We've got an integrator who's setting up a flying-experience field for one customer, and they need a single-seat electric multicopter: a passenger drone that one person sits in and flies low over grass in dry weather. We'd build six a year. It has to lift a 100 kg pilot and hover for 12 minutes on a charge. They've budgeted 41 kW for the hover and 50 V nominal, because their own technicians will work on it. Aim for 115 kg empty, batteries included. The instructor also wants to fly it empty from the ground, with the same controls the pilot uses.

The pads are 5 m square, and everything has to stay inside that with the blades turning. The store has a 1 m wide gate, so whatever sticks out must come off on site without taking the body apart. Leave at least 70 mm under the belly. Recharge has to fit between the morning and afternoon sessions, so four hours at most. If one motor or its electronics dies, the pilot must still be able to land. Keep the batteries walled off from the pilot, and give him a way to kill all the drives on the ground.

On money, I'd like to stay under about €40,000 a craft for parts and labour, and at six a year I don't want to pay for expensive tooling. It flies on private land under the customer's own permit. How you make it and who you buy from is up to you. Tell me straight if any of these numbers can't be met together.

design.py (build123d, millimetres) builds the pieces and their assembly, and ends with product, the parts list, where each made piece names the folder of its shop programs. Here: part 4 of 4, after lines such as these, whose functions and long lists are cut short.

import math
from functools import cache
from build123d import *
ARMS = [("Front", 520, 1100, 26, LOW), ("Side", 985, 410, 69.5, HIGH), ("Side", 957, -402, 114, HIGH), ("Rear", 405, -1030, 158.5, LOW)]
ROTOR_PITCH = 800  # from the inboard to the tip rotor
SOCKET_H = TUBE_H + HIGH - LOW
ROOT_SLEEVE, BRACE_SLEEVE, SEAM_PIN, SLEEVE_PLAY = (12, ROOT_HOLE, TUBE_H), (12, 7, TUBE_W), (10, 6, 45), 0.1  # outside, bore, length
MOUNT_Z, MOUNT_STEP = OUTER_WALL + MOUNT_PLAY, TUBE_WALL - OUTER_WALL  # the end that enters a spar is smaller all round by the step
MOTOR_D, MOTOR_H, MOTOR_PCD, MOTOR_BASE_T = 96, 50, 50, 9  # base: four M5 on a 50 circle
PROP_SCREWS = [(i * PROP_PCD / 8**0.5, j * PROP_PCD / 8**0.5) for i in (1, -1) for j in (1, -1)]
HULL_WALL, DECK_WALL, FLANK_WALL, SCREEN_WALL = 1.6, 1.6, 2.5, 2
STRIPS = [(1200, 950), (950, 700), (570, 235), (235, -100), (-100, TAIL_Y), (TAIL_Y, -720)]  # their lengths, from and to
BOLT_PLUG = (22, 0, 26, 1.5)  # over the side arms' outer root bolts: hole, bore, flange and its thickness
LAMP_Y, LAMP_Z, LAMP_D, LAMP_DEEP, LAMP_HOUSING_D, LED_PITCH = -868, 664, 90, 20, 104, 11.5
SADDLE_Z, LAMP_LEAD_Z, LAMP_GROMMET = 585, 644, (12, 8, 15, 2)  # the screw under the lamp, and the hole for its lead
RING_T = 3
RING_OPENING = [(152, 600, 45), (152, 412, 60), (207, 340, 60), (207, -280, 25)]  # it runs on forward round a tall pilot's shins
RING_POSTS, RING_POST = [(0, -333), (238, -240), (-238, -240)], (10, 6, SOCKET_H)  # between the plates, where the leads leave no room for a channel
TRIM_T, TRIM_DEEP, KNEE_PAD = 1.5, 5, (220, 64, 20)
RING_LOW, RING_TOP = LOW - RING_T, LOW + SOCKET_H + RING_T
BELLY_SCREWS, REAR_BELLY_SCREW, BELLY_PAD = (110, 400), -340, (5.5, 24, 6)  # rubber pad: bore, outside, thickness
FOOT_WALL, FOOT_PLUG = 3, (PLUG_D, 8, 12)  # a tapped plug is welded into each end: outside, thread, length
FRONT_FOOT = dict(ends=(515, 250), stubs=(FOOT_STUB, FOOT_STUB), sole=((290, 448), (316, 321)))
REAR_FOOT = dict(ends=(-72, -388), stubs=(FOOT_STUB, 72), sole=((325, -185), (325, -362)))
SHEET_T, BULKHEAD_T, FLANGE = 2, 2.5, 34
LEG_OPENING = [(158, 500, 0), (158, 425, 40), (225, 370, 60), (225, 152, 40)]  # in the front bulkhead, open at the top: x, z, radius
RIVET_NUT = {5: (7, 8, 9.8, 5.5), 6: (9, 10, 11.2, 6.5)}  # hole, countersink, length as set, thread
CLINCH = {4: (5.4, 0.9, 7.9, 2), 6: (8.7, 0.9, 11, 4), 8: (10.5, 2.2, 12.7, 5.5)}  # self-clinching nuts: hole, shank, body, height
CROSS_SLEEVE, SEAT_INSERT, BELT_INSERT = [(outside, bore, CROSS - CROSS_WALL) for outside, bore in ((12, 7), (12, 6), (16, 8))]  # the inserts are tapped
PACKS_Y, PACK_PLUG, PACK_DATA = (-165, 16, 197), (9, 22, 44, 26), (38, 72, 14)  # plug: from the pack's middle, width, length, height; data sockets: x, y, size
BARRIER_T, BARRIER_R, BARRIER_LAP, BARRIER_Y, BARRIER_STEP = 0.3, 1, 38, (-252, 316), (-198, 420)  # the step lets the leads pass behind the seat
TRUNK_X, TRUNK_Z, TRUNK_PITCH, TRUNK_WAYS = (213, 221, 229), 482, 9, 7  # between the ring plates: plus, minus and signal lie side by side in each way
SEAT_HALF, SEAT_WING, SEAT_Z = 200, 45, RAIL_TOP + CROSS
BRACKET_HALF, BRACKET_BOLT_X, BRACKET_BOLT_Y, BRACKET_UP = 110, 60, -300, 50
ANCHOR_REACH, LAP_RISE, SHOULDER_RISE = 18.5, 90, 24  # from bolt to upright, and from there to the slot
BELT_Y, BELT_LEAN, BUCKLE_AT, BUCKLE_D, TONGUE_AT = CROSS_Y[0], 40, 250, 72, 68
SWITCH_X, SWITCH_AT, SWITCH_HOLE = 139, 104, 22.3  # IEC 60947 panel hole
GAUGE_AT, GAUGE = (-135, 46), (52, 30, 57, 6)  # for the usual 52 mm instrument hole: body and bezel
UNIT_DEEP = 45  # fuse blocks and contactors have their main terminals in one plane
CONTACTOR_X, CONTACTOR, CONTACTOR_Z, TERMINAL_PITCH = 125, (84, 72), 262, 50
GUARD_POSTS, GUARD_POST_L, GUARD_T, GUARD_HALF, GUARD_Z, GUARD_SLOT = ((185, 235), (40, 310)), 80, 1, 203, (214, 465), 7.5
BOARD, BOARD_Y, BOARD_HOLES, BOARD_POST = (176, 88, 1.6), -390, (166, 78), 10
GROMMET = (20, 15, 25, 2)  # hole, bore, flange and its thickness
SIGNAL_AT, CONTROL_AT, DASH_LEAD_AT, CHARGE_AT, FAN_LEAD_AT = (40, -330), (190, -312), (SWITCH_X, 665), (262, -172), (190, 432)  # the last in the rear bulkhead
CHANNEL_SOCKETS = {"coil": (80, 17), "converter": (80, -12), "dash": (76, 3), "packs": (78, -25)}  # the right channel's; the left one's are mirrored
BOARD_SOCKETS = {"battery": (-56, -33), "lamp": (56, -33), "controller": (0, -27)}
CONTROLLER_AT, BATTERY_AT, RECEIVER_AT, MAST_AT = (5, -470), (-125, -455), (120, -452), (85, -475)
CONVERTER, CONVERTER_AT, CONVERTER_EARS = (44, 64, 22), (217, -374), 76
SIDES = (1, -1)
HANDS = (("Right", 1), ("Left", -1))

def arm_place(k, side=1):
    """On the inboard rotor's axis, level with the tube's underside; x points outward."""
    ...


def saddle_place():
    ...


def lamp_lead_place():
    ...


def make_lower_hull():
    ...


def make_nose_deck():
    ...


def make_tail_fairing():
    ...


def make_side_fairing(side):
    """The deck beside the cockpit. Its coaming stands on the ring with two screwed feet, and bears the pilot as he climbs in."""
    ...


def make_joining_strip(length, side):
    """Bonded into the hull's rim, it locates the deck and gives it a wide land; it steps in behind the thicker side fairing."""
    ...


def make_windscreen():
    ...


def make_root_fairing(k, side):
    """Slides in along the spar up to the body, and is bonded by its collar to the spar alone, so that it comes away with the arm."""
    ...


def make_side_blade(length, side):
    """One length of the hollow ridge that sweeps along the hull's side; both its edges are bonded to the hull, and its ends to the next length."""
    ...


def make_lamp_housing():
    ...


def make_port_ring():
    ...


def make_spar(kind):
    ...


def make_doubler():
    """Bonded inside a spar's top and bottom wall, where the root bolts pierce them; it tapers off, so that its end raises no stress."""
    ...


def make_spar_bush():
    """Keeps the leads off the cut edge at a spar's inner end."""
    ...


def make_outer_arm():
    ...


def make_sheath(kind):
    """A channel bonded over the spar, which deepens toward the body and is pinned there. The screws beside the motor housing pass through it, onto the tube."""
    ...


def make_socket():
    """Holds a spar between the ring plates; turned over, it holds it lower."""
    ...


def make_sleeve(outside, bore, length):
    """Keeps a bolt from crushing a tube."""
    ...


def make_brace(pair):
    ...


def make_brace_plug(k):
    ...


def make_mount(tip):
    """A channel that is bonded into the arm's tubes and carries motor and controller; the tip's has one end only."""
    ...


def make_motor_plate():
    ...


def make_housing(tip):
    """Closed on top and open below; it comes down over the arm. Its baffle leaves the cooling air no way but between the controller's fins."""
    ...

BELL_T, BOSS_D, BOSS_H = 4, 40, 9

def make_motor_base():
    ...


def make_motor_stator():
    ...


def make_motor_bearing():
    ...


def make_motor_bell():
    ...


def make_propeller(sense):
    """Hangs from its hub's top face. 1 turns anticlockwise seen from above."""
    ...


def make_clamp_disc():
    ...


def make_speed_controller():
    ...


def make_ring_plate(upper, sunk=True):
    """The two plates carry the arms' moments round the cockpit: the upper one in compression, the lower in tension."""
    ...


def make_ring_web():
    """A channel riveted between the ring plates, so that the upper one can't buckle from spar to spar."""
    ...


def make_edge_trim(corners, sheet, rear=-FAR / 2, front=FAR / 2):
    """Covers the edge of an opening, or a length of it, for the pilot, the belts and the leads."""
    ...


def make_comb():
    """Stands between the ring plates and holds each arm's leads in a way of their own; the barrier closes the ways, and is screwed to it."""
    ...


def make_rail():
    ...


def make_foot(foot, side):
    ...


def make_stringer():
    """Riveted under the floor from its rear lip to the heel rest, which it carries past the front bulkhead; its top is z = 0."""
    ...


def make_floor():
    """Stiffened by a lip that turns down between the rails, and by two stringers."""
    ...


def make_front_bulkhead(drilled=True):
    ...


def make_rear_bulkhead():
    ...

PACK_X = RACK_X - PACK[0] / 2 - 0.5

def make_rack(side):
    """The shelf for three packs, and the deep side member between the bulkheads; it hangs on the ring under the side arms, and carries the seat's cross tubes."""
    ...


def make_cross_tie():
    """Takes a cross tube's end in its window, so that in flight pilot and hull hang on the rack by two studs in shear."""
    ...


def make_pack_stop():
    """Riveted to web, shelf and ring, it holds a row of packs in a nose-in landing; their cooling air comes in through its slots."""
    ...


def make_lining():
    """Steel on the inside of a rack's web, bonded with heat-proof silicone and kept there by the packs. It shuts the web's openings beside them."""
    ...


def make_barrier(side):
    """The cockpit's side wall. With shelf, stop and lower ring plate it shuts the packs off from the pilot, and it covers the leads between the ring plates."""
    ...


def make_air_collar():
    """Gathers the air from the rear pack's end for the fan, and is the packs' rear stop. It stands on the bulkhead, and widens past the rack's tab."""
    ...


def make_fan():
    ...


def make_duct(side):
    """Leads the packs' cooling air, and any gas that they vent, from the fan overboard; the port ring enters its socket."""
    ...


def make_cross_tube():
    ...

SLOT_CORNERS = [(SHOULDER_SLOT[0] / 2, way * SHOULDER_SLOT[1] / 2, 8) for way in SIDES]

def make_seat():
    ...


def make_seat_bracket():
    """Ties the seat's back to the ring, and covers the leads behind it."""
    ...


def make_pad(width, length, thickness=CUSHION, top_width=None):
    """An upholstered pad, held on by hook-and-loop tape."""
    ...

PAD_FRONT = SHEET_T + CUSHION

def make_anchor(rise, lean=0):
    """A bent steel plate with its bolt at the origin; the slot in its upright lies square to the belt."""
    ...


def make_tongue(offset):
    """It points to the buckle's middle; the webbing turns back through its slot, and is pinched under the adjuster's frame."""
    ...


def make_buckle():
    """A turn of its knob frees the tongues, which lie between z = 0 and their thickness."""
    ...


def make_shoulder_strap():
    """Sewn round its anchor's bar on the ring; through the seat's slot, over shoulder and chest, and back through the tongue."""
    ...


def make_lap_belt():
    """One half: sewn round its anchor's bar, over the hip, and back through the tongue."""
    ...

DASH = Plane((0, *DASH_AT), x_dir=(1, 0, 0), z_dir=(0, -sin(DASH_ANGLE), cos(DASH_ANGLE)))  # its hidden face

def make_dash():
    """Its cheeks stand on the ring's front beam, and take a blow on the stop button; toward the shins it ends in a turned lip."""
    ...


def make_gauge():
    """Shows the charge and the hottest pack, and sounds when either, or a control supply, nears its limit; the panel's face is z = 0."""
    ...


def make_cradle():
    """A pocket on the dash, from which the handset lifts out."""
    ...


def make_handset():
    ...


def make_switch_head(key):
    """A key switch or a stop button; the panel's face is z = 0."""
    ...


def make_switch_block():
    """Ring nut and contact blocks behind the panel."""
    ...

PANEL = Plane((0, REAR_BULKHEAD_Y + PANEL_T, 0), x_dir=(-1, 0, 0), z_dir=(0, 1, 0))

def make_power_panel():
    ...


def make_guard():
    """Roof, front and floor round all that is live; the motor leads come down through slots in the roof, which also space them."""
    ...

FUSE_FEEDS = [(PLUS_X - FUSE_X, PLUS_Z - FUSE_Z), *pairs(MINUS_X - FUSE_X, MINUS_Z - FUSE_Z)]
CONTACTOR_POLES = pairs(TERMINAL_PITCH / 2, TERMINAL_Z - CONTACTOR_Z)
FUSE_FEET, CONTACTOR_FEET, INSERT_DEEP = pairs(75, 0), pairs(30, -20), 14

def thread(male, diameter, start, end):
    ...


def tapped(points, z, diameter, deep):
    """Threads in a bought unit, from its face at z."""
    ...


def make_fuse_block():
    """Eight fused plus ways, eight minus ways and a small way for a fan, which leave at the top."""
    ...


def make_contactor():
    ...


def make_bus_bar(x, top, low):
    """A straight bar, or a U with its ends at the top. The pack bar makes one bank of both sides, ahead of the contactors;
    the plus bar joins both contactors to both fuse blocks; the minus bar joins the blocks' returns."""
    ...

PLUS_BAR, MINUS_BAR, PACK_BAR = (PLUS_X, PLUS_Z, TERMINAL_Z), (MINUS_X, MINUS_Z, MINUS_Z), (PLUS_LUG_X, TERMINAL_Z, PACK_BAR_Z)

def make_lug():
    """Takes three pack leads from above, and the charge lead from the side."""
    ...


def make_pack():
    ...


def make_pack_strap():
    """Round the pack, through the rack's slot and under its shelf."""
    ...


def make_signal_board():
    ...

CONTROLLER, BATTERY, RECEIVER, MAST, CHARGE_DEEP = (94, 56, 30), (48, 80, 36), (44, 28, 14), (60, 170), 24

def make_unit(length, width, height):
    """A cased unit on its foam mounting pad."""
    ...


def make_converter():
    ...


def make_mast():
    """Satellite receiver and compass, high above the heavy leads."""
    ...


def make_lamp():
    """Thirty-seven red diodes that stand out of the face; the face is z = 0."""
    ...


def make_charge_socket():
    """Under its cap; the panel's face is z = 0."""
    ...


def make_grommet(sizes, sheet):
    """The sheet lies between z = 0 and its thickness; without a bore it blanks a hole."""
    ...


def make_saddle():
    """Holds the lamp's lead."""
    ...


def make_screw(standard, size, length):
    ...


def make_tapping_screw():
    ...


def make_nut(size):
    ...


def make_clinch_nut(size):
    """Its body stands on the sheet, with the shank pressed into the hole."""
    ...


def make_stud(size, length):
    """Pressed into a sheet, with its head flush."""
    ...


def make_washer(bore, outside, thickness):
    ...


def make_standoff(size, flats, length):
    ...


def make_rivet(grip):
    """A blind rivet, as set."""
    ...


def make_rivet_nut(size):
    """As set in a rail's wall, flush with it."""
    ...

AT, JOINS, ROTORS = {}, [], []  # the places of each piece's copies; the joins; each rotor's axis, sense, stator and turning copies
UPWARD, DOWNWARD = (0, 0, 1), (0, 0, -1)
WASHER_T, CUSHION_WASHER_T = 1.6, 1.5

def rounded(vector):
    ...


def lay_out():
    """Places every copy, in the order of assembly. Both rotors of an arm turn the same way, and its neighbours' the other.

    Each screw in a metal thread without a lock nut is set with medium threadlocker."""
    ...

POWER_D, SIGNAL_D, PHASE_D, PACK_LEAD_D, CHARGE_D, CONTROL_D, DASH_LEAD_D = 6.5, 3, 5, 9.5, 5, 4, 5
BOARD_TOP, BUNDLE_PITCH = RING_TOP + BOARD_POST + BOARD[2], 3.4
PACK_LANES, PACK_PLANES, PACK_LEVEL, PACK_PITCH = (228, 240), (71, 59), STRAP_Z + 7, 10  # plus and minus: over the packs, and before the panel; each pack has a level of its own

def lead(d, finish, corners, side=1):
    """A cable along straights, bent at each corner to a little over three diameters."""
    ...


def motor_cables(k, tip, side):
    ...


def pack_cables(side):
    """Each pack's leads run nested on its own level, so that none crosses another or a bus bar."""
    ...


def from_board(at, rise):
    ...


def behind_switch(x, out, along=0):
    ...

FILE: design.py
def channel_cables(side):
    """One of the two control channels: converter, contactor coil, dash and pack data, down through one grommet."""
    def down(socket, rise, x, y):
        x, y = CONTROL_AT[0] + x, CONTROL_AT[1] + y
        return from_board(CHANNEL_SOCKETS[socket], rise) + [(x, y, BOARD_TOP + rise), (x, y, TRUNK_Z)]

    (x, y), top, feed = CONVERTER_AT, RING_TOP + CONVERTER[2], (CONTROL_AT[0], CONTROL_AT[1] - 4.5)
    yield lead(CONTROL_D, "grey rubber", from_board(CHANNEL_SOCKETS["converter"], 30) + [(x, y - 16, BOARD_TOP + 30), (x, y - 16, top)], side)
    yield lead(CONTROL_D, "grey rubber", [(CHARGE_AT[0], CHARGE_AT[1] - 11, RING_TOP - 18), (CHARGE_AT[0], -290, RING_TOP - 18), (*feed, RING_TOP - 22), (*feed, top + 16), (x, y + 16, top + 16), (x, y + 16, top)], side)
    x, y = GUARD_HALF - 7.5, PANEL.origin.Y + 30
    yield lead(CONTROL_D, "grey rubber", down("coil", 30, -4.8, 0) + [(x, y, TRUNK_Z), (x, y, CONTACTOR_Z), (CONTACTOR_X + CONTACTOR[0] / 2, y, CONTACTOR_Z)], side)
    x, y, pack = GUARD_HALF - 3, PANEL.origin.Y + 23, PACK_X + PACK_DATA[0]
    yield lead(CONTROL_D, "blue rubber", down("packs", 52, 0, 3) + [(x, y, TRUNK_Z), (x, y, PACK_LEVEL), (pack, y, PACK_LEVEL), (pack, PACKS_Y[0] - PACK_DATA[1] - PACK_DATA[2] / 2, PACK_LEVEL)], side)
    way = [(TRUNK_X[0], -270), (TRUNK_X[0], 325), (166, 425), (166, 500), (212, 600), (212, DASH_LEAD_AT[1] - 10), DASH_LEAD_AT]  # past the front socket and the front beam's web
    yield lead(DASH_LEAD_D, "grey rubber", down("dash", 42, 4.6, 0) + [(x, y, TRUNK_Z) for x, y in way] + [(*DASH_LEAD_AT, RING_TOP + 20), behind_switch(SWITCH_X, 30, -10), behind_switch(SWITCH_X, 0, -10)], side)


def control_cables():
    for socket, at, size, rise in (("battery", BATTERY_AT, BATTERY, 45), ("controller", CONTROLLER_AT, CONTROLLER, 40)):
        yield lead(CONTROL_D, "grey rubber", from_board(BOARD_SOCKETS[socket], rise) + [(*at, BOARD_TOP + rise), (*at, RING_TOP + size[2])])
    yield lead(CONTROL_D, "grey rubber", [behind_switch(side * SWITCH_X, out, 10) for side, out in ((-1, 0), (-1, 25), (1, 25), (1, 0))])
    along = GAUGE_AT[1] - SWITCH_AT
    for finish, x in (("grey rubber", GAUGE_AT[0] + 5), ("blue rubber", GAUGE_AT[0] + 9)):  # the gauge's supply pair and data pair
        yield lead(SIGNAL_D, finish, [behind_switch(x, 0), behind_switch(x, 12), behind_switch(x, 12, along + 12), DASH.from_local_coords((x, GAUGE_AT[1] + 12, SHEET_T - GAUGE[1]))])
    saddle, hole = saddle_place() * Pos(0, 0, -HULL_WALL - 13), Plane(lamp_lead_place())
    through = [hole.origin + hole.z_dir * out for out in (-22, (LAMP_Y + LAMP_DEEP - hole.origin.Y) / hole.z_dir.Y)]
    yield lead(CONTROL_D, "grey rubber", from_board(BOARD_SOCKETS["lamp"], 55) + [(40, -560, BOARD_TOP + 55), (0, -700, SADDLE_Z - 20), saddle.position, *through])
    x, y = CONTROLLER_AT[0] + CONTROLLER[0] / 2, CONTROLLER_AT[1]
    yield lead(SIGNAL_D, "grey rubber", [(x, RECEIVER_AT[1], RING_TOP + 8), (RECEIVER_AT[0] - RECEIVER[0] / 2, RECEIVER_AT[1], RING_TOP + 8)])
    yield lead(SIGNAL_D, "grey rubber", [(x, y - 18, RING_TOP + 20), (MAST_AT[0], y - 18, RING_TOP + 20), (MAST_AT[0], y - 18, RING_TOP + MAST[1])])


def cables():
    motors = [cable for side in SIDES for k in range(len(ARMS)) for tip in (0, 1) for cable in motor_cables(k, tip, side)]
    return motors + [cable for side in SIDES for cable in (*pack_cables(side), *channel_cables(side))] + list(control_cables())


# ================================================================ The product
HARD, SOFT, STRONG = "aluminium 6061-T6", "aluminium 5052-H32", "aluminium 7075-T6"
LAMINATE = "cast polyurethane"
GLASS_LAMINATE = "cast polyurethane"
MOTOR = "brushless outrunner motor 96 x 50, 130 KV, 50 V, 2.6 kW, 5 kW peak"
KEY_SWITCH = "key switch M22, two poles, normally open, 24 V 3 A"
STOP_BUTTON = "shrouded latching emergency stop button M22, two poles, normally closed, 24 V 3 A"
CHARGE_SOCKET = "charge socket M22, two poles, 60 V 30 A, with cap and a 40 A fuse in its lead"
BATTERY_GAUGE = "battery gauge 52 mm, CAN with 120 ohm terminator, 12 V 1 W, with warning buzzer"
BUCKLE = "rotary harness buckle with four adjusting tongues for 45 mm webbing, 15 kN"
LAP_BELT = "lap belt in two halves, 45 mm webbing, with sewn-on angled anchor plates M8, 15 kN"
SHOULDER_STRAP = "shoulder strap, 45 mm webbing, with sewn-on anchor plate M8, 15 kN"
FAN_NAME = "axial fan 60 x 60 x 38, 48 V (28 to 60 V) 18 W, 110 m3/h"
SHORT_RIVET, RIVET, LONG_RIVET = [f"aluminium blind rivet 4.8 x {length}" for length in (8, 10, 12)]
STANDARDS = {"Button screw": "ISO7380", "Cap screw": "ISO4762", "Lock nut": "ISO10511", "Washer": "ISO7089", "Large washer": "ISO7093"}
RATED_TORQUE, PEAK_TORQUE, TOP_RPM = 6, 8.6, 5400  # 0.073 N m an ampere, at 82 and 117 A; top speed takes 46 V
PILOT_KG = 100
# Newtons from each rotor at top speed, which the packs give down to half charge, and the load factor that it makes with the pilot aboard.
PEAK_THRUST, PEAK_G = 240, 1.7


def made(material, finish, *names):
    return {name: dict(folder=name.lower().replace(" ", "_"), material=material, finish=finish) for name in names}


def unit(bought, material, finish, grams, **words):
    return dict(bought=bought, material=material, finish=finish, grams=grams, **words)


def spin(turns, seconds):
    """All rotors together, each in its own sense."""
    return {"move": {f"rotor {n}": 360 * turns * sense for n, (_, sense, *_) in enumerate(ROTORS, 1)}, "seconds": seconds}


if __name__ == "__main__":
    order = lay_out()
    assembly = Compound(children=[
        *[place * make_lower_hull() for place in AT["Lower hull"]],  # Lower hull
        *[place * make_nose_deck() for place in AT["Nose deck"]],  # Nose deck
        *[place * make_tail_fairing() for place in AT["Tail fairing"]],  # Tail fairing
        *[place * make_windscreen() for place in AT["Windscreen"]],  # Windscreen
        *[place * make_side_fairing(1) for place in AT["Right side fairing"]],  # Right side fairing
        *[place * make_root_fairing(0, 1) for place in AT["Right root fairing 1"]],  # Right root fairing 1
        *[place * make_root_fairing(1, 1) for place in AT["Right root fairing 2"]],  # Right root fairing 2
        *[place * make_root_fairing(2, 1) for place in AT["Right root fairing 3"]],  # Right root fairing 3
        *[place * make_root_fairing(3, 1) for place in AT["Right root fairing 4"]],  # Right root fairing 4
        *[place * make_side_blade(0, 1) for place in AT["Right front blade"]],  # Right front blade
        *[place * make_side_blade(1, 1) for place in AT["Right middle blade"]],  # Right middle blade
        *[place * make_side_blade(2, 1) for place in AT["Right rear blade"]],  # Right rear blade
        *[place * make_side_fairing(-1) for place in AT["Left side fairing"]],  # Left side fairing
        *[place * make_root_fairing(0, -1) for place in AT["Left root fairing 1"]],  # Left root fairing 1
        *[place * make_root_fairing(1, -1) for place in AT["Left root fairing 2"]],  # Left root fairing 2
        *[place * make_root_fairing(2, -1) for place in AT["Left root fairing 3"]],  # Left root fairing 3
        *[place * make_root_fairing(3, -1) for place in AT["Left root fairing 4"]],  # Left root fairing 4
        *[place * make_side_blade(0, -1) for place in AT["Left front blade"]],  # Left front blade
        *[place * make_side_blade(1, -1) for place in AT["Left middle blade"]],  # Left middle blade
        *[place * make_side_blade(2, -1) for place in AT["Left rear blade"]],  # Left rear blade
        *[place * make_joining_strip(0, 1) for place in AT["Right joining strip 1"]],  # Right joining strip 1
        *[place * make_joining_strip(1, 1) for place in AT["Right joining strip 2"]],  # Right joining strip 2
        *[place * make_joining_strip(2, 1) for place in AT["Right joining strip 3"]],  # Right joining strip 3
        *[place * make_joining_strip(3, 1) for place in AT["Right joining strip 4"]],  # Right joining strip 4
        *[place * make_joining_strip(4, 1) for place in AT["Right joining strip 5"]],  # Right joining strip 5
        *[place * make_joining_strip(5, 1) for place in AT["Right joining strip 6"]],  # Right joining strip 6
        *[place * make_joining_strip(0, -1) for place in AT["Left joining strip 1"]],  # Left joining strip 1
        *[place * make_joining_strip(1, -1) for place in AT["Left joining strip 2"]],  # Left joining strip 2
        *[place * make_joining_strip(2, -1) for place in AT["Left joining strip 3"]],  # Left joining strip 3
        *[place * make_joining_strip(3, -1) for place in AT["Left joining strip 4"]],  # Left joining strip 4
        *[place * make_joining_strip(4, -1) for place in AT["Left joining strip 5"]],  # Left joining strip 5
        *[place * make_joining_strip(5, -1) for place in AT["Left joining strip 6"]],  # Left joining strip 6
        *[place * make_lamp_housing() for place in AT["Lamp housing"]],  # Lamp housing
        *[place * make_port_ring() for place in AT["Port ring"]],  # Port ring
        *[place * make_spar("Front") for place in AT["Front spar"]],  # Front spar
        *[place * make_spar("Side") for place in AT["Side spar"]],  # Side spar
        *[place * make_spar("Rear") for place in AT["Rear spar"]],  # Rear spar
        *[place * make_doubler() for place in AT["Spar doubler"]],  # Spar doubler
        *[place * make_sheath("Front") for place in AT["Front sheath"]],  # Front sheath
        *[place * make_sheath("Side") for place in AT["Side sheath"]],  # Side sheath
        *[place * make_sheath("Rear") for place in AT["Rear sheath"]],  # Rear sheath
        *[place * make_outer_arm() for place in AT["Outer arm"]],  # Outer arm
        *[place * make_socket() for place in AT["Root socket"]],  # Root socket
        *[place * make_sleeve(*ROOT_SLEEVE) for place in AT["Crush sleeve"]],  # Crush sleeve
        *[place * make_sleeve(*BRACE_SLEEVE) for place in AT["Brace sleeve"]],  # Brace sleeve
        *[place * make_sleeve(*CROSS_SLEEVE) for place in AT["Cross sleeve"]],  # Cross sleeve
        *[place * make_sleeve(*SEAT_INSERT) for place in AT["Seat insert"]],  # Seat insert
        *[place * make_sleeve(*BELT_INSERT) for place in AT["Belt insert"]],  # Belt insert
        *[place * make_sleeve(*FOOT_PLUG) for place in AT["Foot plug"]],  # Foot plug
        *[place * make_brace(0) for place in AT["Front brace"]],  # Front brace
        *[place * make_brace(1) for place in AT["Rear brace"]],  # Rear brace
        *[place * make_brace_plug(0) for place in AT["Brace plug 1"]],  # Brace plug 1
        *[place * make_brace_plug(1) for place in AT["Brace plug 2"]],  # Brace plug 2
        *[place * make_brace_plug(2) for place in AT["Brace plug 3"]],  # Brace plug 3
        *[place * make_brace_plug(3) for place in AT["Brace plug 4"]],  # Brace plug 4
        *[place * make_mount(False) for place in AT["Inboard mount"]],  # Inboard mount
        *[place * make_mount(True) for place in AT["Tip mount"]],  # Tip mount
        *[place * make_motor_plate() for place in AT["Motor plate"]],  # Motor plate
        *[place * make_housing(False) for place in AT["Inboard housing"]],  # Inboard housing
        *[place * make_housing(True) for place in AT["Tip housing"]],  # Tip housing
        *[place * make_clamp_disc() for place in AT["Clamp disc"]],  # Clamp disc

        *[place * make_ring_plate(True) for place in AT["Upper ring plate"]],  # Upper ring plate
        *[place * make_ring_plate(False) for place in AT["Lower ring plate"]],  # Lower ring plate
        *[place * make_ring_web() for place in AT["Ring web"]],  # Ring web
        *[place * make_rail() for place in AT["Keel rail"]],  # Keel rail
        *[place * make_foot(FRONT_FOOT, 1) for place in AT["Right front foot"]],  # Right front foot
        *[place * make_foot(REAR_FOOT, 1) for place in AT["Right rear foot"]],  # Right rear foot
        *[place * make_rack(1) for place in AT["Right rack"]],  # Right rack
        *[place * make_foot(FRONT_FOOT, -1) for place in AT["Left front foot"]],  # Left front foot
        *[place * make_foot(REAR_FOOT, -1) for place in AT["Left rear foot"]],  # Left rear foot
        *[place * make_rack(-1) for place in AT["Left rack"]],  # Left rack
        *[place * make_floor() for place in AT["Floor"]],  # Floor
        *[place * make_stringer() for place in AT["Floor stringer"]],  # Floor stringer
        *[place * make_front_bulkhead() for place in AT["Front bulkhead"]],  # Front bulkhead
        *[place * make_rear_bulkhead() for place in AT["Rear bulkhead"]],  # Rear bulkhead
        *[place * make_cross_tube() for place in AT["Cross tube"]],  # Cross tube
        *[place * make_cross_tie() for place in AT["Cross tie"]],  # Cross tie
        *[place * make_pack_stop() for place in AT["Pack stop"]],  # Pack stop
        *[place * make_barrier(1) for place in AT["Right fire barrier"]],  # Right fire barrier
        *[place * make_barrier(-1) for place in AT["Left fire barrier"]],  # Left fire barrier
        *[place * make_lining() for place in AT["Pack lining"]],  # Pack lining
        *[place * make_air_collar() for place in AT["Air collar"]],  # Air collar
        *[place * make_duct(1) for place in AT["Right duct"]],  # Right duct
        *[place * make_duct(-1) for place in AT["Left duct"]],  # Left duct
        *[place * make_comb() for place in AT["Cable comb"]],  # Cable comb
        *[place * make_spar_bush() for place in AT["Spar bush"]],  # Spar bush
        *[place * make_cradle() for place in AT["Handset cradle"]],  # Handset cradle
        *[place * make_seat() for place in AT["Seat"]],  # Seat
        *[place * make_seat_bracket() for place in AT["Seat bracket"]],  # Seat bracket
        *[place * make_dash() for place in AT["Dash"]],  # Dash
        *[place * make_power_panel() for place in AT["Power panel"]],  # Power panel
        *[place * make_guard() for place in AT["Guard"]],  # Guard
        *[place * make_bus_bar(*PLUS_BAR) for place in AT["Plus bar"]],  # Plus bar
        *[place * make_bus_bar(*MINUS_BAR) for place in AT["Minus bar"]],  # Minus bar
        *[place * make_bus_bar(*PACK_BAR) for place in AT["Pack bar"]],  # Pack bar
        *[place * make_signal_board() for place in AT["Signal board"]],  # Signal board
        *[place * make_motor_base() for place in AT["Motor base"]],  # Motor base
        *[place * make_motor_stator() for place in AT["Motor stator"]],  # Motor stator
        *[place * make_motor_bearing() for place in AT["Motor bearing"]],  # Motor bearing
        *[place * make_motor_bell() for place in AT["Motor bell"]],  # Motor bell
        *[place * make_propeller(1) for place in AT["Anticlockwise propeller"]],  # Anticlockwise propeller
        *[place * make_propeller(-1) for place in AT["Clockwise propeller"]],  # Clockwise propeller
        *[place * make_speed_controller() for place in AT["Speed controller"]],  # Speed controller
        *[place * make_pack() for place in AT["Battery pack"]],  # Battery pack
        *[place * make_pack_strap() for place in AT["Pack strap"]],  # Pack strap
        *[place * make_fan() for place in AT["Pack fan"]],  # Pack fan
        *[place * make_fuse_block() for place in AT["Fuse block"]],  # Fuse block
        *[place * make_contactor() for place in AT["Contactor"]],  # Contactor
        *[place * make_lug() for place in AT["Lug"]],  # Lug
        *[place * make_unit(*CONTROLLER) for place in AT["Flight controller"]],  # Flight controller
        *[place * make_unit(*BATTERY) for place in AT["Control battery"]],  # Control battery
        *[place * make_converter() for place in AT["Converter"]],  # Converter
        *[place * make_unit(*RECEIVER) for place in AT["Receiver"]],  # Receiver
        *[place * make_mast() for place in AT["Satellite mast"]],  # Satellite mast
        *[place * make_handset() for place in AT["Handset"]],  # Handset
        *[place * make_charge_socket() for place in AT["Charge socket"]],  # Charge socket
        *[place * make_standoff(22, 27, 5) for place in AT["Charge socket nut"]],  # Charge socket nut
        *[place * make_grommet(GROMMET, RING_T) for place in AT["Grommet"]],  # Grommet
        *[place * make_grommet(LAMP_GROMMET, HULL_WALL) for place in AT["Lamp grommet"]],  # Lamp grommet
        *[place * make_grommet(BOLT_PLUG, DECK_WALL) for place in AT["Bolt plug"]],  # Bolt plug
        *[place * make_edge_trim(RING_OPENING, RING_T, rear=BARRIER_Y[1] + 2) for place in AT["Upper edge trim"]],  # Upper edge trim
        *[place * make_edge_trim(RING_OPENING, RING_T, rear=BARRIER_Y[1] + 2) for place in AT["Lower edge trim"]],  # Lower edge trim
        *[place * make_edge_trim(RING_OPENING, RING_T, front=BARRIER_Y[0] - 2) for place in AT["Rear edge trim"]],  # Rear edge trim
        *[place * make_edge_trim(LEG_OPENING, BULKHEAD_T, front=RING_LOW - 8) for place in AT["Leg edge trim"]],  # Leg edge trim
        *[place * make_edge_trim(SLOT_CORNERS, SHEET_T) for place in AT["Belt slot trim"]],  # Belt slot trim
        *[place * make_sleeve(*RING_POST) for place in AT["Ring post"]],  # Ring post
        *[place * make_sleeve(*SEAM_PIN) for place in AT["Seam pin"]],  # Seam pin
        *[place * make_rivet_nut(5) for place in AT["Rivet nut M5"]],  # Rivet nut M5
        *[place * make_rivet_nut(6) for place in AT["Rivet nut M6"]],  # Rivet nut M6
        *[place * make_clinch_nut(4) for place in AT["Clinch nut M4"]],  # Clinch nut M4
        *[place * make_clinch_nut(6) for place in AT["Clinch nut M6"]],  # Clinch nut M6
        *[place * make_clinch_nut(8) for place in AT["Clinch nut M8"]],  # Clinch nut M8
        *[place * make_stud(6, 15) for place in AT["Clinch stud M6x15"]],  # Clinch stud M6x15
        *[place * make_switch_head(True) for place in AT["Key switch"]],  # Key switch
        *[place * make_switch_block() for place in AT["Key switch contacts"]],  # Key switch contacts
        *[place * make_switch_head(False) for place in AT["Stop button"]],  # Stop button
        *[place * make_switch_block() for place in AT["Stop button contacts"]],  # Stop button contacts
        *[place * make_gauge() for place in AT["Battery gauge"]],  # Battery gauge
        *[place * make_washer(GAUGE[0], GAUGE[0] + 8, GAUGE[3]) for place in AT["Battery gauge nut"]],  # Battery gauge nut
        *[place * make_lamp() for place in AT["Tail lamp"]],  # Tail lamp
        *[place * make_saddle() for place in AT["Cable saddle"]],  # Cable saddle
        *[place * make_pad(290, 310) for place in AT["Seat pad"]],  # Seat pad
        *[place * make_pad(320, 450) for place in AT["Back pad"]],  # Back pad
        *[place * make_pad(200, 150, top_width=130) for place in AT["Head pad"]],  # Head pad
        *[place * make_pad(*KNEE_PAD) for place in AT["Knee pad"]],  # Knee pad
        *[place * make_lap_belt() for place in AT["Lap belt"]],  # Lap belt
        *[place * make_shoulder_strap() for place in AT["Shoulder strap"]],  # Shoulder strap
        *[place * make_anchor(LAP_RISE, BELT_LEAN) for place in AT["Right lap anchor"]],  # Right lap anchor
        *[place * make_anchor(LAP_RISE, -BELT_LEAN) for place in AT["Left lap anchor"]],  # Left lap anchor
        *[place * make_anchor(SHOULDER_RISE) for place in AT["Shoulder anchor"]],  # Shoulder anchor
        *[place * make_buckle() for place in AT["Buckle"]],  # Buckle
        *[place * make_tongue(0) for place in AT["Lap tongue"]],  # Lap tongue
        *[place * make_tongue(BRACKET_BOLT_X) for place in AT["Shoulder tongue"]],  # Shoulder tongue
        *[place * make_washer(*BELLY_PAD) for place in AT["Belly pad"]],  # Belly pad
        *[place * make_washer(5.3, 16, CUSHION_WASHER_T) for place in AT["Belly washer"]],  # Belly washer
        *[place * make_washer(4.3, 11, CUSHION_WASHER_T) for place in AT["Screen washer"]],  # Screen washer
        *[place * make_standoff(3, 5.5, BOARD_POST) for place in AT["Board post"]],  # Board post
        *[place * make_standoff(4, 7, GUARD_POST_L) for place in AT["Guard post"]],  # Guard post
        *[place * make_rivet(3.5) for place in AT["Rivet for 3.5 mm"]],  # Rivet for 3.5 mm
        *[place * make_rivet(4.5) for place in AT["Rivet for 4.5 mm"]],  # Rivet for 4.5 mm
        *[place * make_rivet(5) for place in AT["Rivet for 5 mm"]],  # Rivet for 5 mm
        *[place * make_rivet(5.5) for place in AT["Rivet for 5.5 mm"]],  # Rivet for 5.5 mm
        *[place * make_rivet(8) for place in AT["Rivet for 8 mm"]],  # Rivet for 8 mm
        *[place * make_screw("ISO7380", 3, 6) for place in AT["Button screw M3x6"]],  # Button screw M3x6
        *[place * make_screw("ISO7380", 4, 8) for place in AT["Button screw M4x8"]],  # Button screw M4x8
        *[place * make_screw("ISO7380", 4, 12) for place in AT["Button screw M4x12"]],  # Button screw M4x12
        *[place * make_screw("ISO7380", 4, 16) for place in AT["Button screw M4x16"]],  # Button screw M4x16
        *[place * make_screw("ISO7380", 5, 16) for place in AT["Button screw M5x16"]],  # Button screw M5x16
        *[place * make_screw("ISO7380", 5, 25) for place in AT["Button screw M5x25"]],  # Button screw M5x25
        *[place * make_screw("ISO7380", 6, 10) for place in AT["Button screw M6x10"]],  # Button screw M6x10
        *[place * make_screw("ISO7380", 6, 35) for place in AT["Button screw M6x35"]],  # Button screw M6x35
        *[place * make_screw("ISO7380", 6, 40) for place in AT["Button screw M6x40"]],  # Button screw M6x40
        *[place * make_screw("ISO7380", 6, 50) for place in AT["Button screw M6x50"]],  # Button screw M6x50
        *[place * make_screw("ISO7380", 8, 16) for place in AT["Button screw M8x16"]],  # Button screw M8x16
        *[place * make_screw("ISO7380", 8, 20) for place in AT["Button screw M8x20"]],  # Button screw M8x20
        *[place * make_screw("ISO7380", 8, 40) for place in AT["Button screw M8x40"]],  # Button screw M8x40
        *[place * make_screw("ISO4762", 3, 16) for place in AT["Cap screw M3x16"]],  # Cap screw M3x16
        *[place * make_screw("ISO4762", 4, 20) for place in AT["Cap screw M4x20"]],  # Cap screw M4x20
        *[place * make_screw("ISO4762", 4, 50) for place in AT["Cap screw M4x50"]],  # Cap screw M4x50
        *[place * make_screw("ISO4762", 5, 10) for place in AT["Cap screw M5x10"]],  # Cap screw M5x10
        *[place * make_screw("ISO4762", 5, 12) for place in AT["Cap screw M5x12"]],  # Cap screw M5x12
        *[place * make_screw("ISO4762", 8, 90) for place in AT["Root bolt"]],  # Root bolt
        *[place * make_tapping_screw() for place in AT["Housing screw"]],  # Housing screw
        *[place * make_tapping_screw() for place in AT["Comb screw"]],  # Comb screw
        *[place * make_nut(4) for place in AT["Lock nut M4"]],  # Lock nut M4
        *[place * make_nut(6) for place in AT["Lock nut M6"]],  # Lock nut M6
        *[place * make_nut(8) for place in AT["Lock nut M8"]],  # Lock nut M8
        *[place * make_washer(6.4, 18, WASHER_T) for place in AT["Large washer M6"]],  # Large washer M6
        *[place * make_washer(8.4, 16, WASHER_T) for place in AT["Washer M8"]],  # Washer M8
    ])

    product = {
        "name": "Single-seat passenger multicopter with sixteen rotors",
        "yearly": 6,
        "pieces": {
            **made(LAMINATE, "black paint", "Lower hull", "Nose deck"),
            **made(GLASS_LAMINATE, "black paint", "Tail fairing"),
            **made("PC", "smoked glass", "Windscreen"),
            **made("PA12", "#c0281e paint", "Right side fairing", "Right root fairing 2", "Left side fairing", "Left root fairing 2"),
            **made("PA12", "black paint", "Right root fairing 1", "Right root fairing 3", "Right root fairing 4", "Right front blade", "Right middle blade",
                   "Right rear blade", "Left root fairing 1", "Left root fairing 3", "Left root fairing 4", "Left front blade", "Left middle blade", "Left rear blade",
                   "Lamp housing", "Front sheath", "Side sheath", "Rear sheath", "Inboard housing", "Tip housing"),
            **made(HARD, "#46505f paint", "Port ring"),
            **made(STRONG, "black paint", "Front brace", "Rear brace", "Upper ring plate", "Lower ring plate"),
            **made(HARD, "black paint", "Front spar", "Side spar", "Rear spar", "Outer arm", "Motor plate", "Right front foot", "Right rear foot", "Left front foot", "Left rear foot"),
            **made(HARD, "aluminium", "Root socket", "Crush sleeve", "Brace sleeve", "Cross sleeve", "Seat insert", "Belt insert", "Foot plug", "Brace plug 1", "Brace plug 2",
                   "Brace plug 3", "Brace plug 4", "Inboard mount", "Tip mount", "Clamp disc", "Keel rail", "Cross tube", "Cross tie", "Spar doubler", "Floor stringer"),
            **made(SOFT, "aluminium", "Ring web", "Right rack", "Left rack", "Floor", "Front bulkhead", "Pack stop"),
            **made(SOFT, "black paint", "Rear bulkhead", "Seat", "Seat bracket", "Dash"),
            **made("stainless steel 304", "stainless steel", "Right fire barrier", "Left fire barrier", "Pack lining"),
            **made("PA12", "black plastic", "Spar bush", "Handset cradle", "Air collar", "Right duct", "Left duct", "Cable comb",
                   *[f"{hand} joining strip {n + 1}" for hand, _ in HANDS for n in range(len(STRIPS))]),
            **made("phenolic laminate", "brown plastic", "Power panel"),
            **made("PC", "clear", "Guard"),
            **made("copper", "red paint", "Plus bar", "Pack bar"),
            **made("copper", "black paint", "Minus bar"),
            **made("FR4", "green plastic", "Signal board"),
            "Motor base": unit(MOTOR, "aluminium", "black paint", 170, threads=tapped([(x, y) for r in (-MOTOR_PCD / 2, MOTOR_PCD / 2) for x, y in ((r, 0), (0, r))], 0, 5, -MOTOR_BASE_T)),
            "Motor stator": unit(MOTOR, "copper", "copper", 470),
            "Motor bearing": unit(MOTOR, "bearing steel", "steel", 21),
            "Motor bell": unit(MOTOR, "steel", "black paint", 320, threads=tapped(PROP_SCREWS, -MOTOR_H, 4, BOSS_H)),
            "Anticlockwise propeller": unit("carbon propeller 29 x 12 inch, anticlockwise", "carbon fibre", "black plastic", 110),
            "Clockwise propeller": unit("carbon propeller 29 x 12 inch, clockwise", "carbon fibre", "black plastic", 110),
            "Speed controller": unit("brushless speed controller 14S 60 V 120 A, sensorless, with inrush limiter and stop on loss of signal", "aluminium", "black paint", 220),
            "Battery pack": unit("lithium-ion battery pack 14S6P 50 V 1.5 kWh, 350 A peak, 16 mOhm, air-cooled, with protection board, thermistors, fuse and CAN port", "PC-ABS V0", "dark blue plastic", 7200),
            "Pack fan": unit(FAN_NAME, "PBT-GF30 V0", "black plastic", 130),
            "Pack strap": unit("webbing strap 25 mm with cam buckle and wear sleeves", "fabric", "black fabric", 35),
            "Fuse block": unit("fuse block 70 V, 8 ways of 100 A and one of 2 A, with minus bus", "PBT-GF30 V0", "black plastic", 520, threads=tapped(FUSE_FEEDS, UNIT_DEEP, 8, -INSERT_DEEP) + tapped(FUSE_FEET, 0, 5, INSERT_DEEP)),
            "Contactor": unit("sealed DC contactor 500 A, coil 12 V 2 W, with auxiliary contact", "PBT-GF30 V0", "black plastic", 430, threads=tapped(CONTACTOR_POLES, UNIT_DEEP, 8, -INSERT_DEEP) + tapped(CONTACTOR_FEET, 0, 5, INSERT_DEEP)),
            "Lug": unit("insulated tinned cable lug M8 for three 35 mm2 leads and one of 4 mm2", "aluminium", "aluminium", 35),
            "Flight controller": unit("flight controller 5 V 3 W, two supply inputs, CAN with 120 ohm terminator, 16 outputs, with three damped inertial units", "aluminium", "dark grey paint", 150),
            "Control battery": unit("lithium-ion battery pack 3S 12 V 4 Ah, with protection board, thermistor and built-in 0.3 A charger", "ABS", "dark blue plastic", 240),
            "Converter": unit("DC converter 36 to 72 V in, 13.8 V 3 A out, potted, with a 2 A fuse in its lead", "aluminium", "black paint", 90),
            "Battery gauge": unit(BATTERY_GAUGE, "ABS", "black plastic", 60, threads=[thread(True, GAUGE[0], (0, 0, 0), (0, 0, -GAUGE[1]))]),
            "Battery gauge nut": unit(BATTERY_GAUGE, "PA6", "black plastic", 5, threads=tapped([(0, 0)], 0, GAUGE[0], GAUGE[3])),
            "Receiver": unit("radio receiver 2.4 GHz 5 V 0.5 W", "ABS", "black plastic", 15),
            "Satellite mast": unit("satellite receiver and compass 5 V 0.5 W, on its mast", "ABS", "black plastic", 70),
            "Handset": unit("radio handset 2.4 GHz, with its own cells", "ABS", "dark grey plastic", 600),
            "Charge socket": unit(CHARGE_SOCKET, "PA6", "black plastic", 30, threads=[thread(True, 22, (0, 0, 0), (0, 0, -14))]),
            "Charge socket nut": unit(CHARGE_SOCKET, "PA6", "black plastic", 2, threads=tapped([(0, 0)], 0, 22, 5)),
            "Grommet": unit("rubber grommet for a 20 mm hole, 20 x 15, 3 mm panel", "rubber", "black rubber", 2.2, flexible=True),
            "Lamp grommet": unit("rubber grommet for a 12 mm hole, 12 x 8, 1.6 mm panel", "rubber", "black rubber", 0.9, flexible=True),
            "Bolt plug": unit("rubber blanking grommet for a 22 mm hole, 1.6 mm panel", "rubber", "black rubber", 3, flexible=True),
            "Upper edge trim": unit("self-adhesive rubber edge trim, 0.9 m", "rubber", "black rubber", 26),
            "Lower edge trim": unit("self-adhesive rubber edge trim, 0.9 m", "rubber", "black rubber", 26),
            "Rear edge trim": unit("self-adhesive rubber edge trim, 0.45 m", "rubber", "black rubber", 13),
            "Belt slot trim": unit("self-adhesive rubber edge trim, 0.2 m", "rubber", "black rubber", 5),
            "Leg edge trim": unit("self-adhesive rubber edge trim, 1.1 m", "rubber", "black rubber", 32),
            "Ring post": unit("round aluminium standoff M6 x 70", "aluminium", "aluminium", 11, threads=tapped([(0, 0)], 0, 6, SOCKET_H)),
            "Seam pin": unit("round aluminium standoff M6 x 45", "aluminium", "aluminium", 7, threads=tapped([(0, 0)], 0, 6, SEAM_PIN[2])),
            "Rivet nut M5": unit("countersunk steel rivet nut M5", "steel", "zinc steel", 1.6, set=True, threads=tapped([(0, 0)], -RIVET_NUT[5][2], 5, RIVET_NUT[5][3])),
            "Rivet nut M6": unit("countersunk steel rivet nut M6", "steel", "zinc steel", 3.4, set=True, threads=tapped([(0, 0)], -RIVET_NUT[6][2], 6, RIVET_NUT[6][3])),
            "Clinch nut M4": {"bought": "CLINCH M4"},
            "Clinch nut M6": {"bought": "CLINCH M6"},
            "Clinch nut M8": unit("hardened self-clinching nut M8, for sheet to 90 HRB", "steel", "zinc steel", 4, threads=tapped([(0, 0)], -CLINCH[8][1], 8, CLINCH[8][1] + CLINCH[8][3])),
            "Clinch stud M6x15": {"bought": "STUD M6x15"},
            "Key switch": unit(KEY_SWITCH, "PA6", "chrome", 25, threads=[thread(True, 22, (0, 0, 0), (0, 0, -14))]),
            "Key switch contacts": unit(KEY_SWITCH, "PA6", "grey plastic", 32, threads=[thread(False, 22, (0, 0, -SHEET_T), (0, 0, -14))]),
            "Stop button": unit(STOP_BUTTON, "PA6", "red plastic", 25, threads=[thread(True, 22, (0, 0, 0), (0, 0, -14))]),
            "Stop button contacts": unit(STOP_BUTTON, "PA6", "grey plastic", 32, threads=[thread(False, 22, (0, 0, -SHEET_T), (0, 0, -14))]),
            "Tail lamp": unit("LED lamp 90 mm, red, 12 V 3 W", "PC", "#ff2a1e plastic", 90),
            "Cable saddle": unit("cable tie saddle M4", "PA6", "black plastic", 3, threads=tapped([(0, 0)], 0, 4, 10)),
            "Seat pad": unit("seat cushion 290 x 310", "foam", "black fabric", 180),
            "Back pad": unit("back cushion 320 x 450", "foam", "black fabric", 260),
            "Head pad": unit("head cushion 200 x 150", "foam", "black fabric", 50),
            "Knee pad": unit("foam pad 220 x 64 x 20", "foam", "black fabric", 20),
            "Lap belt": unit(LAP_BELT, "fabric", "dark grey fabric", 40),
            "Shoulder strap": unit(SHOULDER_STRAP, "fabric", "dark grey fabric", 70),
            "Right lap anchor": unit(LAP_BELT, "steel", "zinc steel", 150),
            "Left lap anchor": unit(LAP_BELT, "steel", "zinc steel", 150),
            "Shoulder anchor": unit(SHOULDER_STRAP, "steel", "zinc steel", 85),
            "Buckle": unit(BUCKLE, "aluminium", "dark grey paint", 210),
            "Lap tongue": unit(BUCKLE, "steel", "chrome", 50),
            "Shoulder tongue": unit(BUCKLE, "steel", "chrome", 60),
            "Belly pad": unit("rubber spacer 5.5 x 24 x 6", "rubber", "black rubber", 3),
            "Belly washer": unit("rubber washer 5.3 x 16 x 1.5", "rubber", "black rubber", 0.3),
            "Screen washer": unit("rubber washer 4.3 x 11 x 1.5", "rubber", "black rubber", 0.2),
            "Board post": unit("brass standoff M3 x 10", "brass", "brass", 1.7, threads=tapped([(0, 0)], 0, 3, BOARD_POST)),
            "Guard post": unit("nylon standoff M4 x 80", "PA6", "black plastic", 3, threads=tapped([(0, 0)], 0, 4, GUARD_POST_L)),
            "Rivet for 3.5 mm": unit(SHORT_RIVET, "aluminium", "aluminium", 1.1, set=True),
            "Rivet for 4.5 mm": unit(RIVET, "aluminium", "aluminium", 1.2, set=True),
            "Rivet for 5 mm": unit(RIVET, "aluminium", "aluminium", 1.2, set=True),
            "Rivet for 5.5 mm": unit(RIVET, "aluminium", "aluminium", 1.2, set=True),
            "Rivet for 8 mm": unit(LONG_RIVET, "aluminium", "aluminium", 1.2, set=True),
            "Root bolt": {"bought": "ISO4762 M8x90"},
            "Housing screw": {"bought": "TAPPING 2.9x13"},
            "Comb screw": {"bought": "TAPPING 2.9x13"},
            **{name: {"bought": name.replace(kind, standard), "finish": "zinc steel"} for kind, standard in STANDARDS.items() for name in AT if name.startswith(kind)},
        },
        "bodies": {"airframe": ["Lower hull-1"], **{f"rotor {n}": turning for n, (*_, turning) in enumerate(ROTORS, 1)}},
        "joins": JOINS,
        "joints": [{"name": f"rotor {n}", "type": "hinge", "on": "airframe", "moves": f"rotor {n}", "at": rounded(at), "axis": UPWARD} for n, (at, *_) in enumerate(ROTORS, 1)],
        "drives": [{"joint": f"rotor {n}", "by": [stator, turning[0]], "rated": RATED_TORQUE, "peak": PEAK_TORQUE, "speed": 6 * TOP_RPM}
                   for n, (_, _, stator, turning) in enumerate(ROTORS, 1)],
        "tools": [{"on": "Seat-1", "at": [0, 100, SEAT_Z + PAD_FRONT], "payload_kg": PILOT_KG}],
        "balances": True,
        "carries": [{"on": ["Seat-1"], "newtons": round(10 * PILOT_KG * PEAK_G)}],
        # Rail of 50 V: six packs, 775 A in hover and 1,870 A for seconds, on 35 mm2 leads to the pack bar (plus) and the minus bar. They are one bank at all times,
        #   and their plugs are the service disconnect. Two contactors in parallel lead to the plus bar, and either alone carries a landing.
        #   From the bus bars one 100 A fuse and a 10 mm2 pair lead to each of the sixteen 120 A speed controllers; three phase leads to each motor.
        #   The motors have no brake and no encoder: the controllers time the phases from the back voltage.
        # Pack cooling: a 2 A way of each fuse block runs that side's fan, which draws air through its three packs and blows it out of an outer port.
        # Rails of 12 V, 0.7 A each: two control channels, left and right, that share no plug, fuse, lead or contact. Each has a converter on its side's charge lead,
        #   backed through a diode and a fuse of its own by the control battery, which the converters keep charged. Tail lamp and gauge have their own small fuses.
        # Stop loops: each channel feeds one contactor's coil through its own pole of the key switch and of the stop button. While the rotors are armed,
        #   the flight controller bridges the key on the board. The shrouded stop button opens both loops, and takes the 50 V off all drives; it is for use on the ground.
        #   Each of the sixteen pulse outputs has a gate of its own on the board, which either loop holds open: with both loops dead, every speed controller loses its signal and stops.
        #   The coil leads also carry the contactors' auxiliary contacts. One that stays closed while its loop is dead shows a welded contactor, and bars arming.
        # Rails of 5 V, 0.8 A: each channel's regulator to one supply input of the flight controller, which feeds receiver and satellite mast.
        # Monitoring: the packs report charge, current, cell voltages and temperatures by CAN over the board to flight controller and gauge; the board also measures
        #   both converters and the control battery. The gauge sounds at 30 % of charge, 55 C or a lost supply; at 15 %, 60 C or a lost radio link the controller lands the craft.
        #   The bus runs at 500 kbit/s and ends in the terminators of controller and gauge (ISO 11898-2); each row of packs is a stub with none.
        # Signals: handset by radio to the receiver; sixteen pulse outputs from the flight controller over the board, one twisted pair to each speed controller. All plugs latch.
        "cables": cables(),
        "order": order,
        "show": [{"light": True, "seconds": 0.5}, spin(1, 2), spin(9, 3.5) | {"steady": True}],
        # its maker gives none.
        # The 12 minutes hold for a pilot of 84 kg; one of 100 kg has 11. The loads: a tip rotor alone, and both rotors of a front, a side and a rear arm.
        "spec": {"grams": 115000, "volts": 50, "watts": 41000, "run_hours": 0.2,
                 "loads": [{"on": "Tip mount-2", "newtons": PEAK_THRUST, "way": UPWARD, "at": rounded((arm_place(1) * Pos(ROTOR_PITCH, 0, MOUNT_Z)).position)},
                           *[{"on": f"Outer arm-{k + 1}", "newtons": 2 * PEAK_THRUST, "way": UPWARD, "at": rounded((arm_place(k) * Pos(ROTOR_PITCH / 2, 0)).position)} for k in (0, 1, 3)]]},
    }
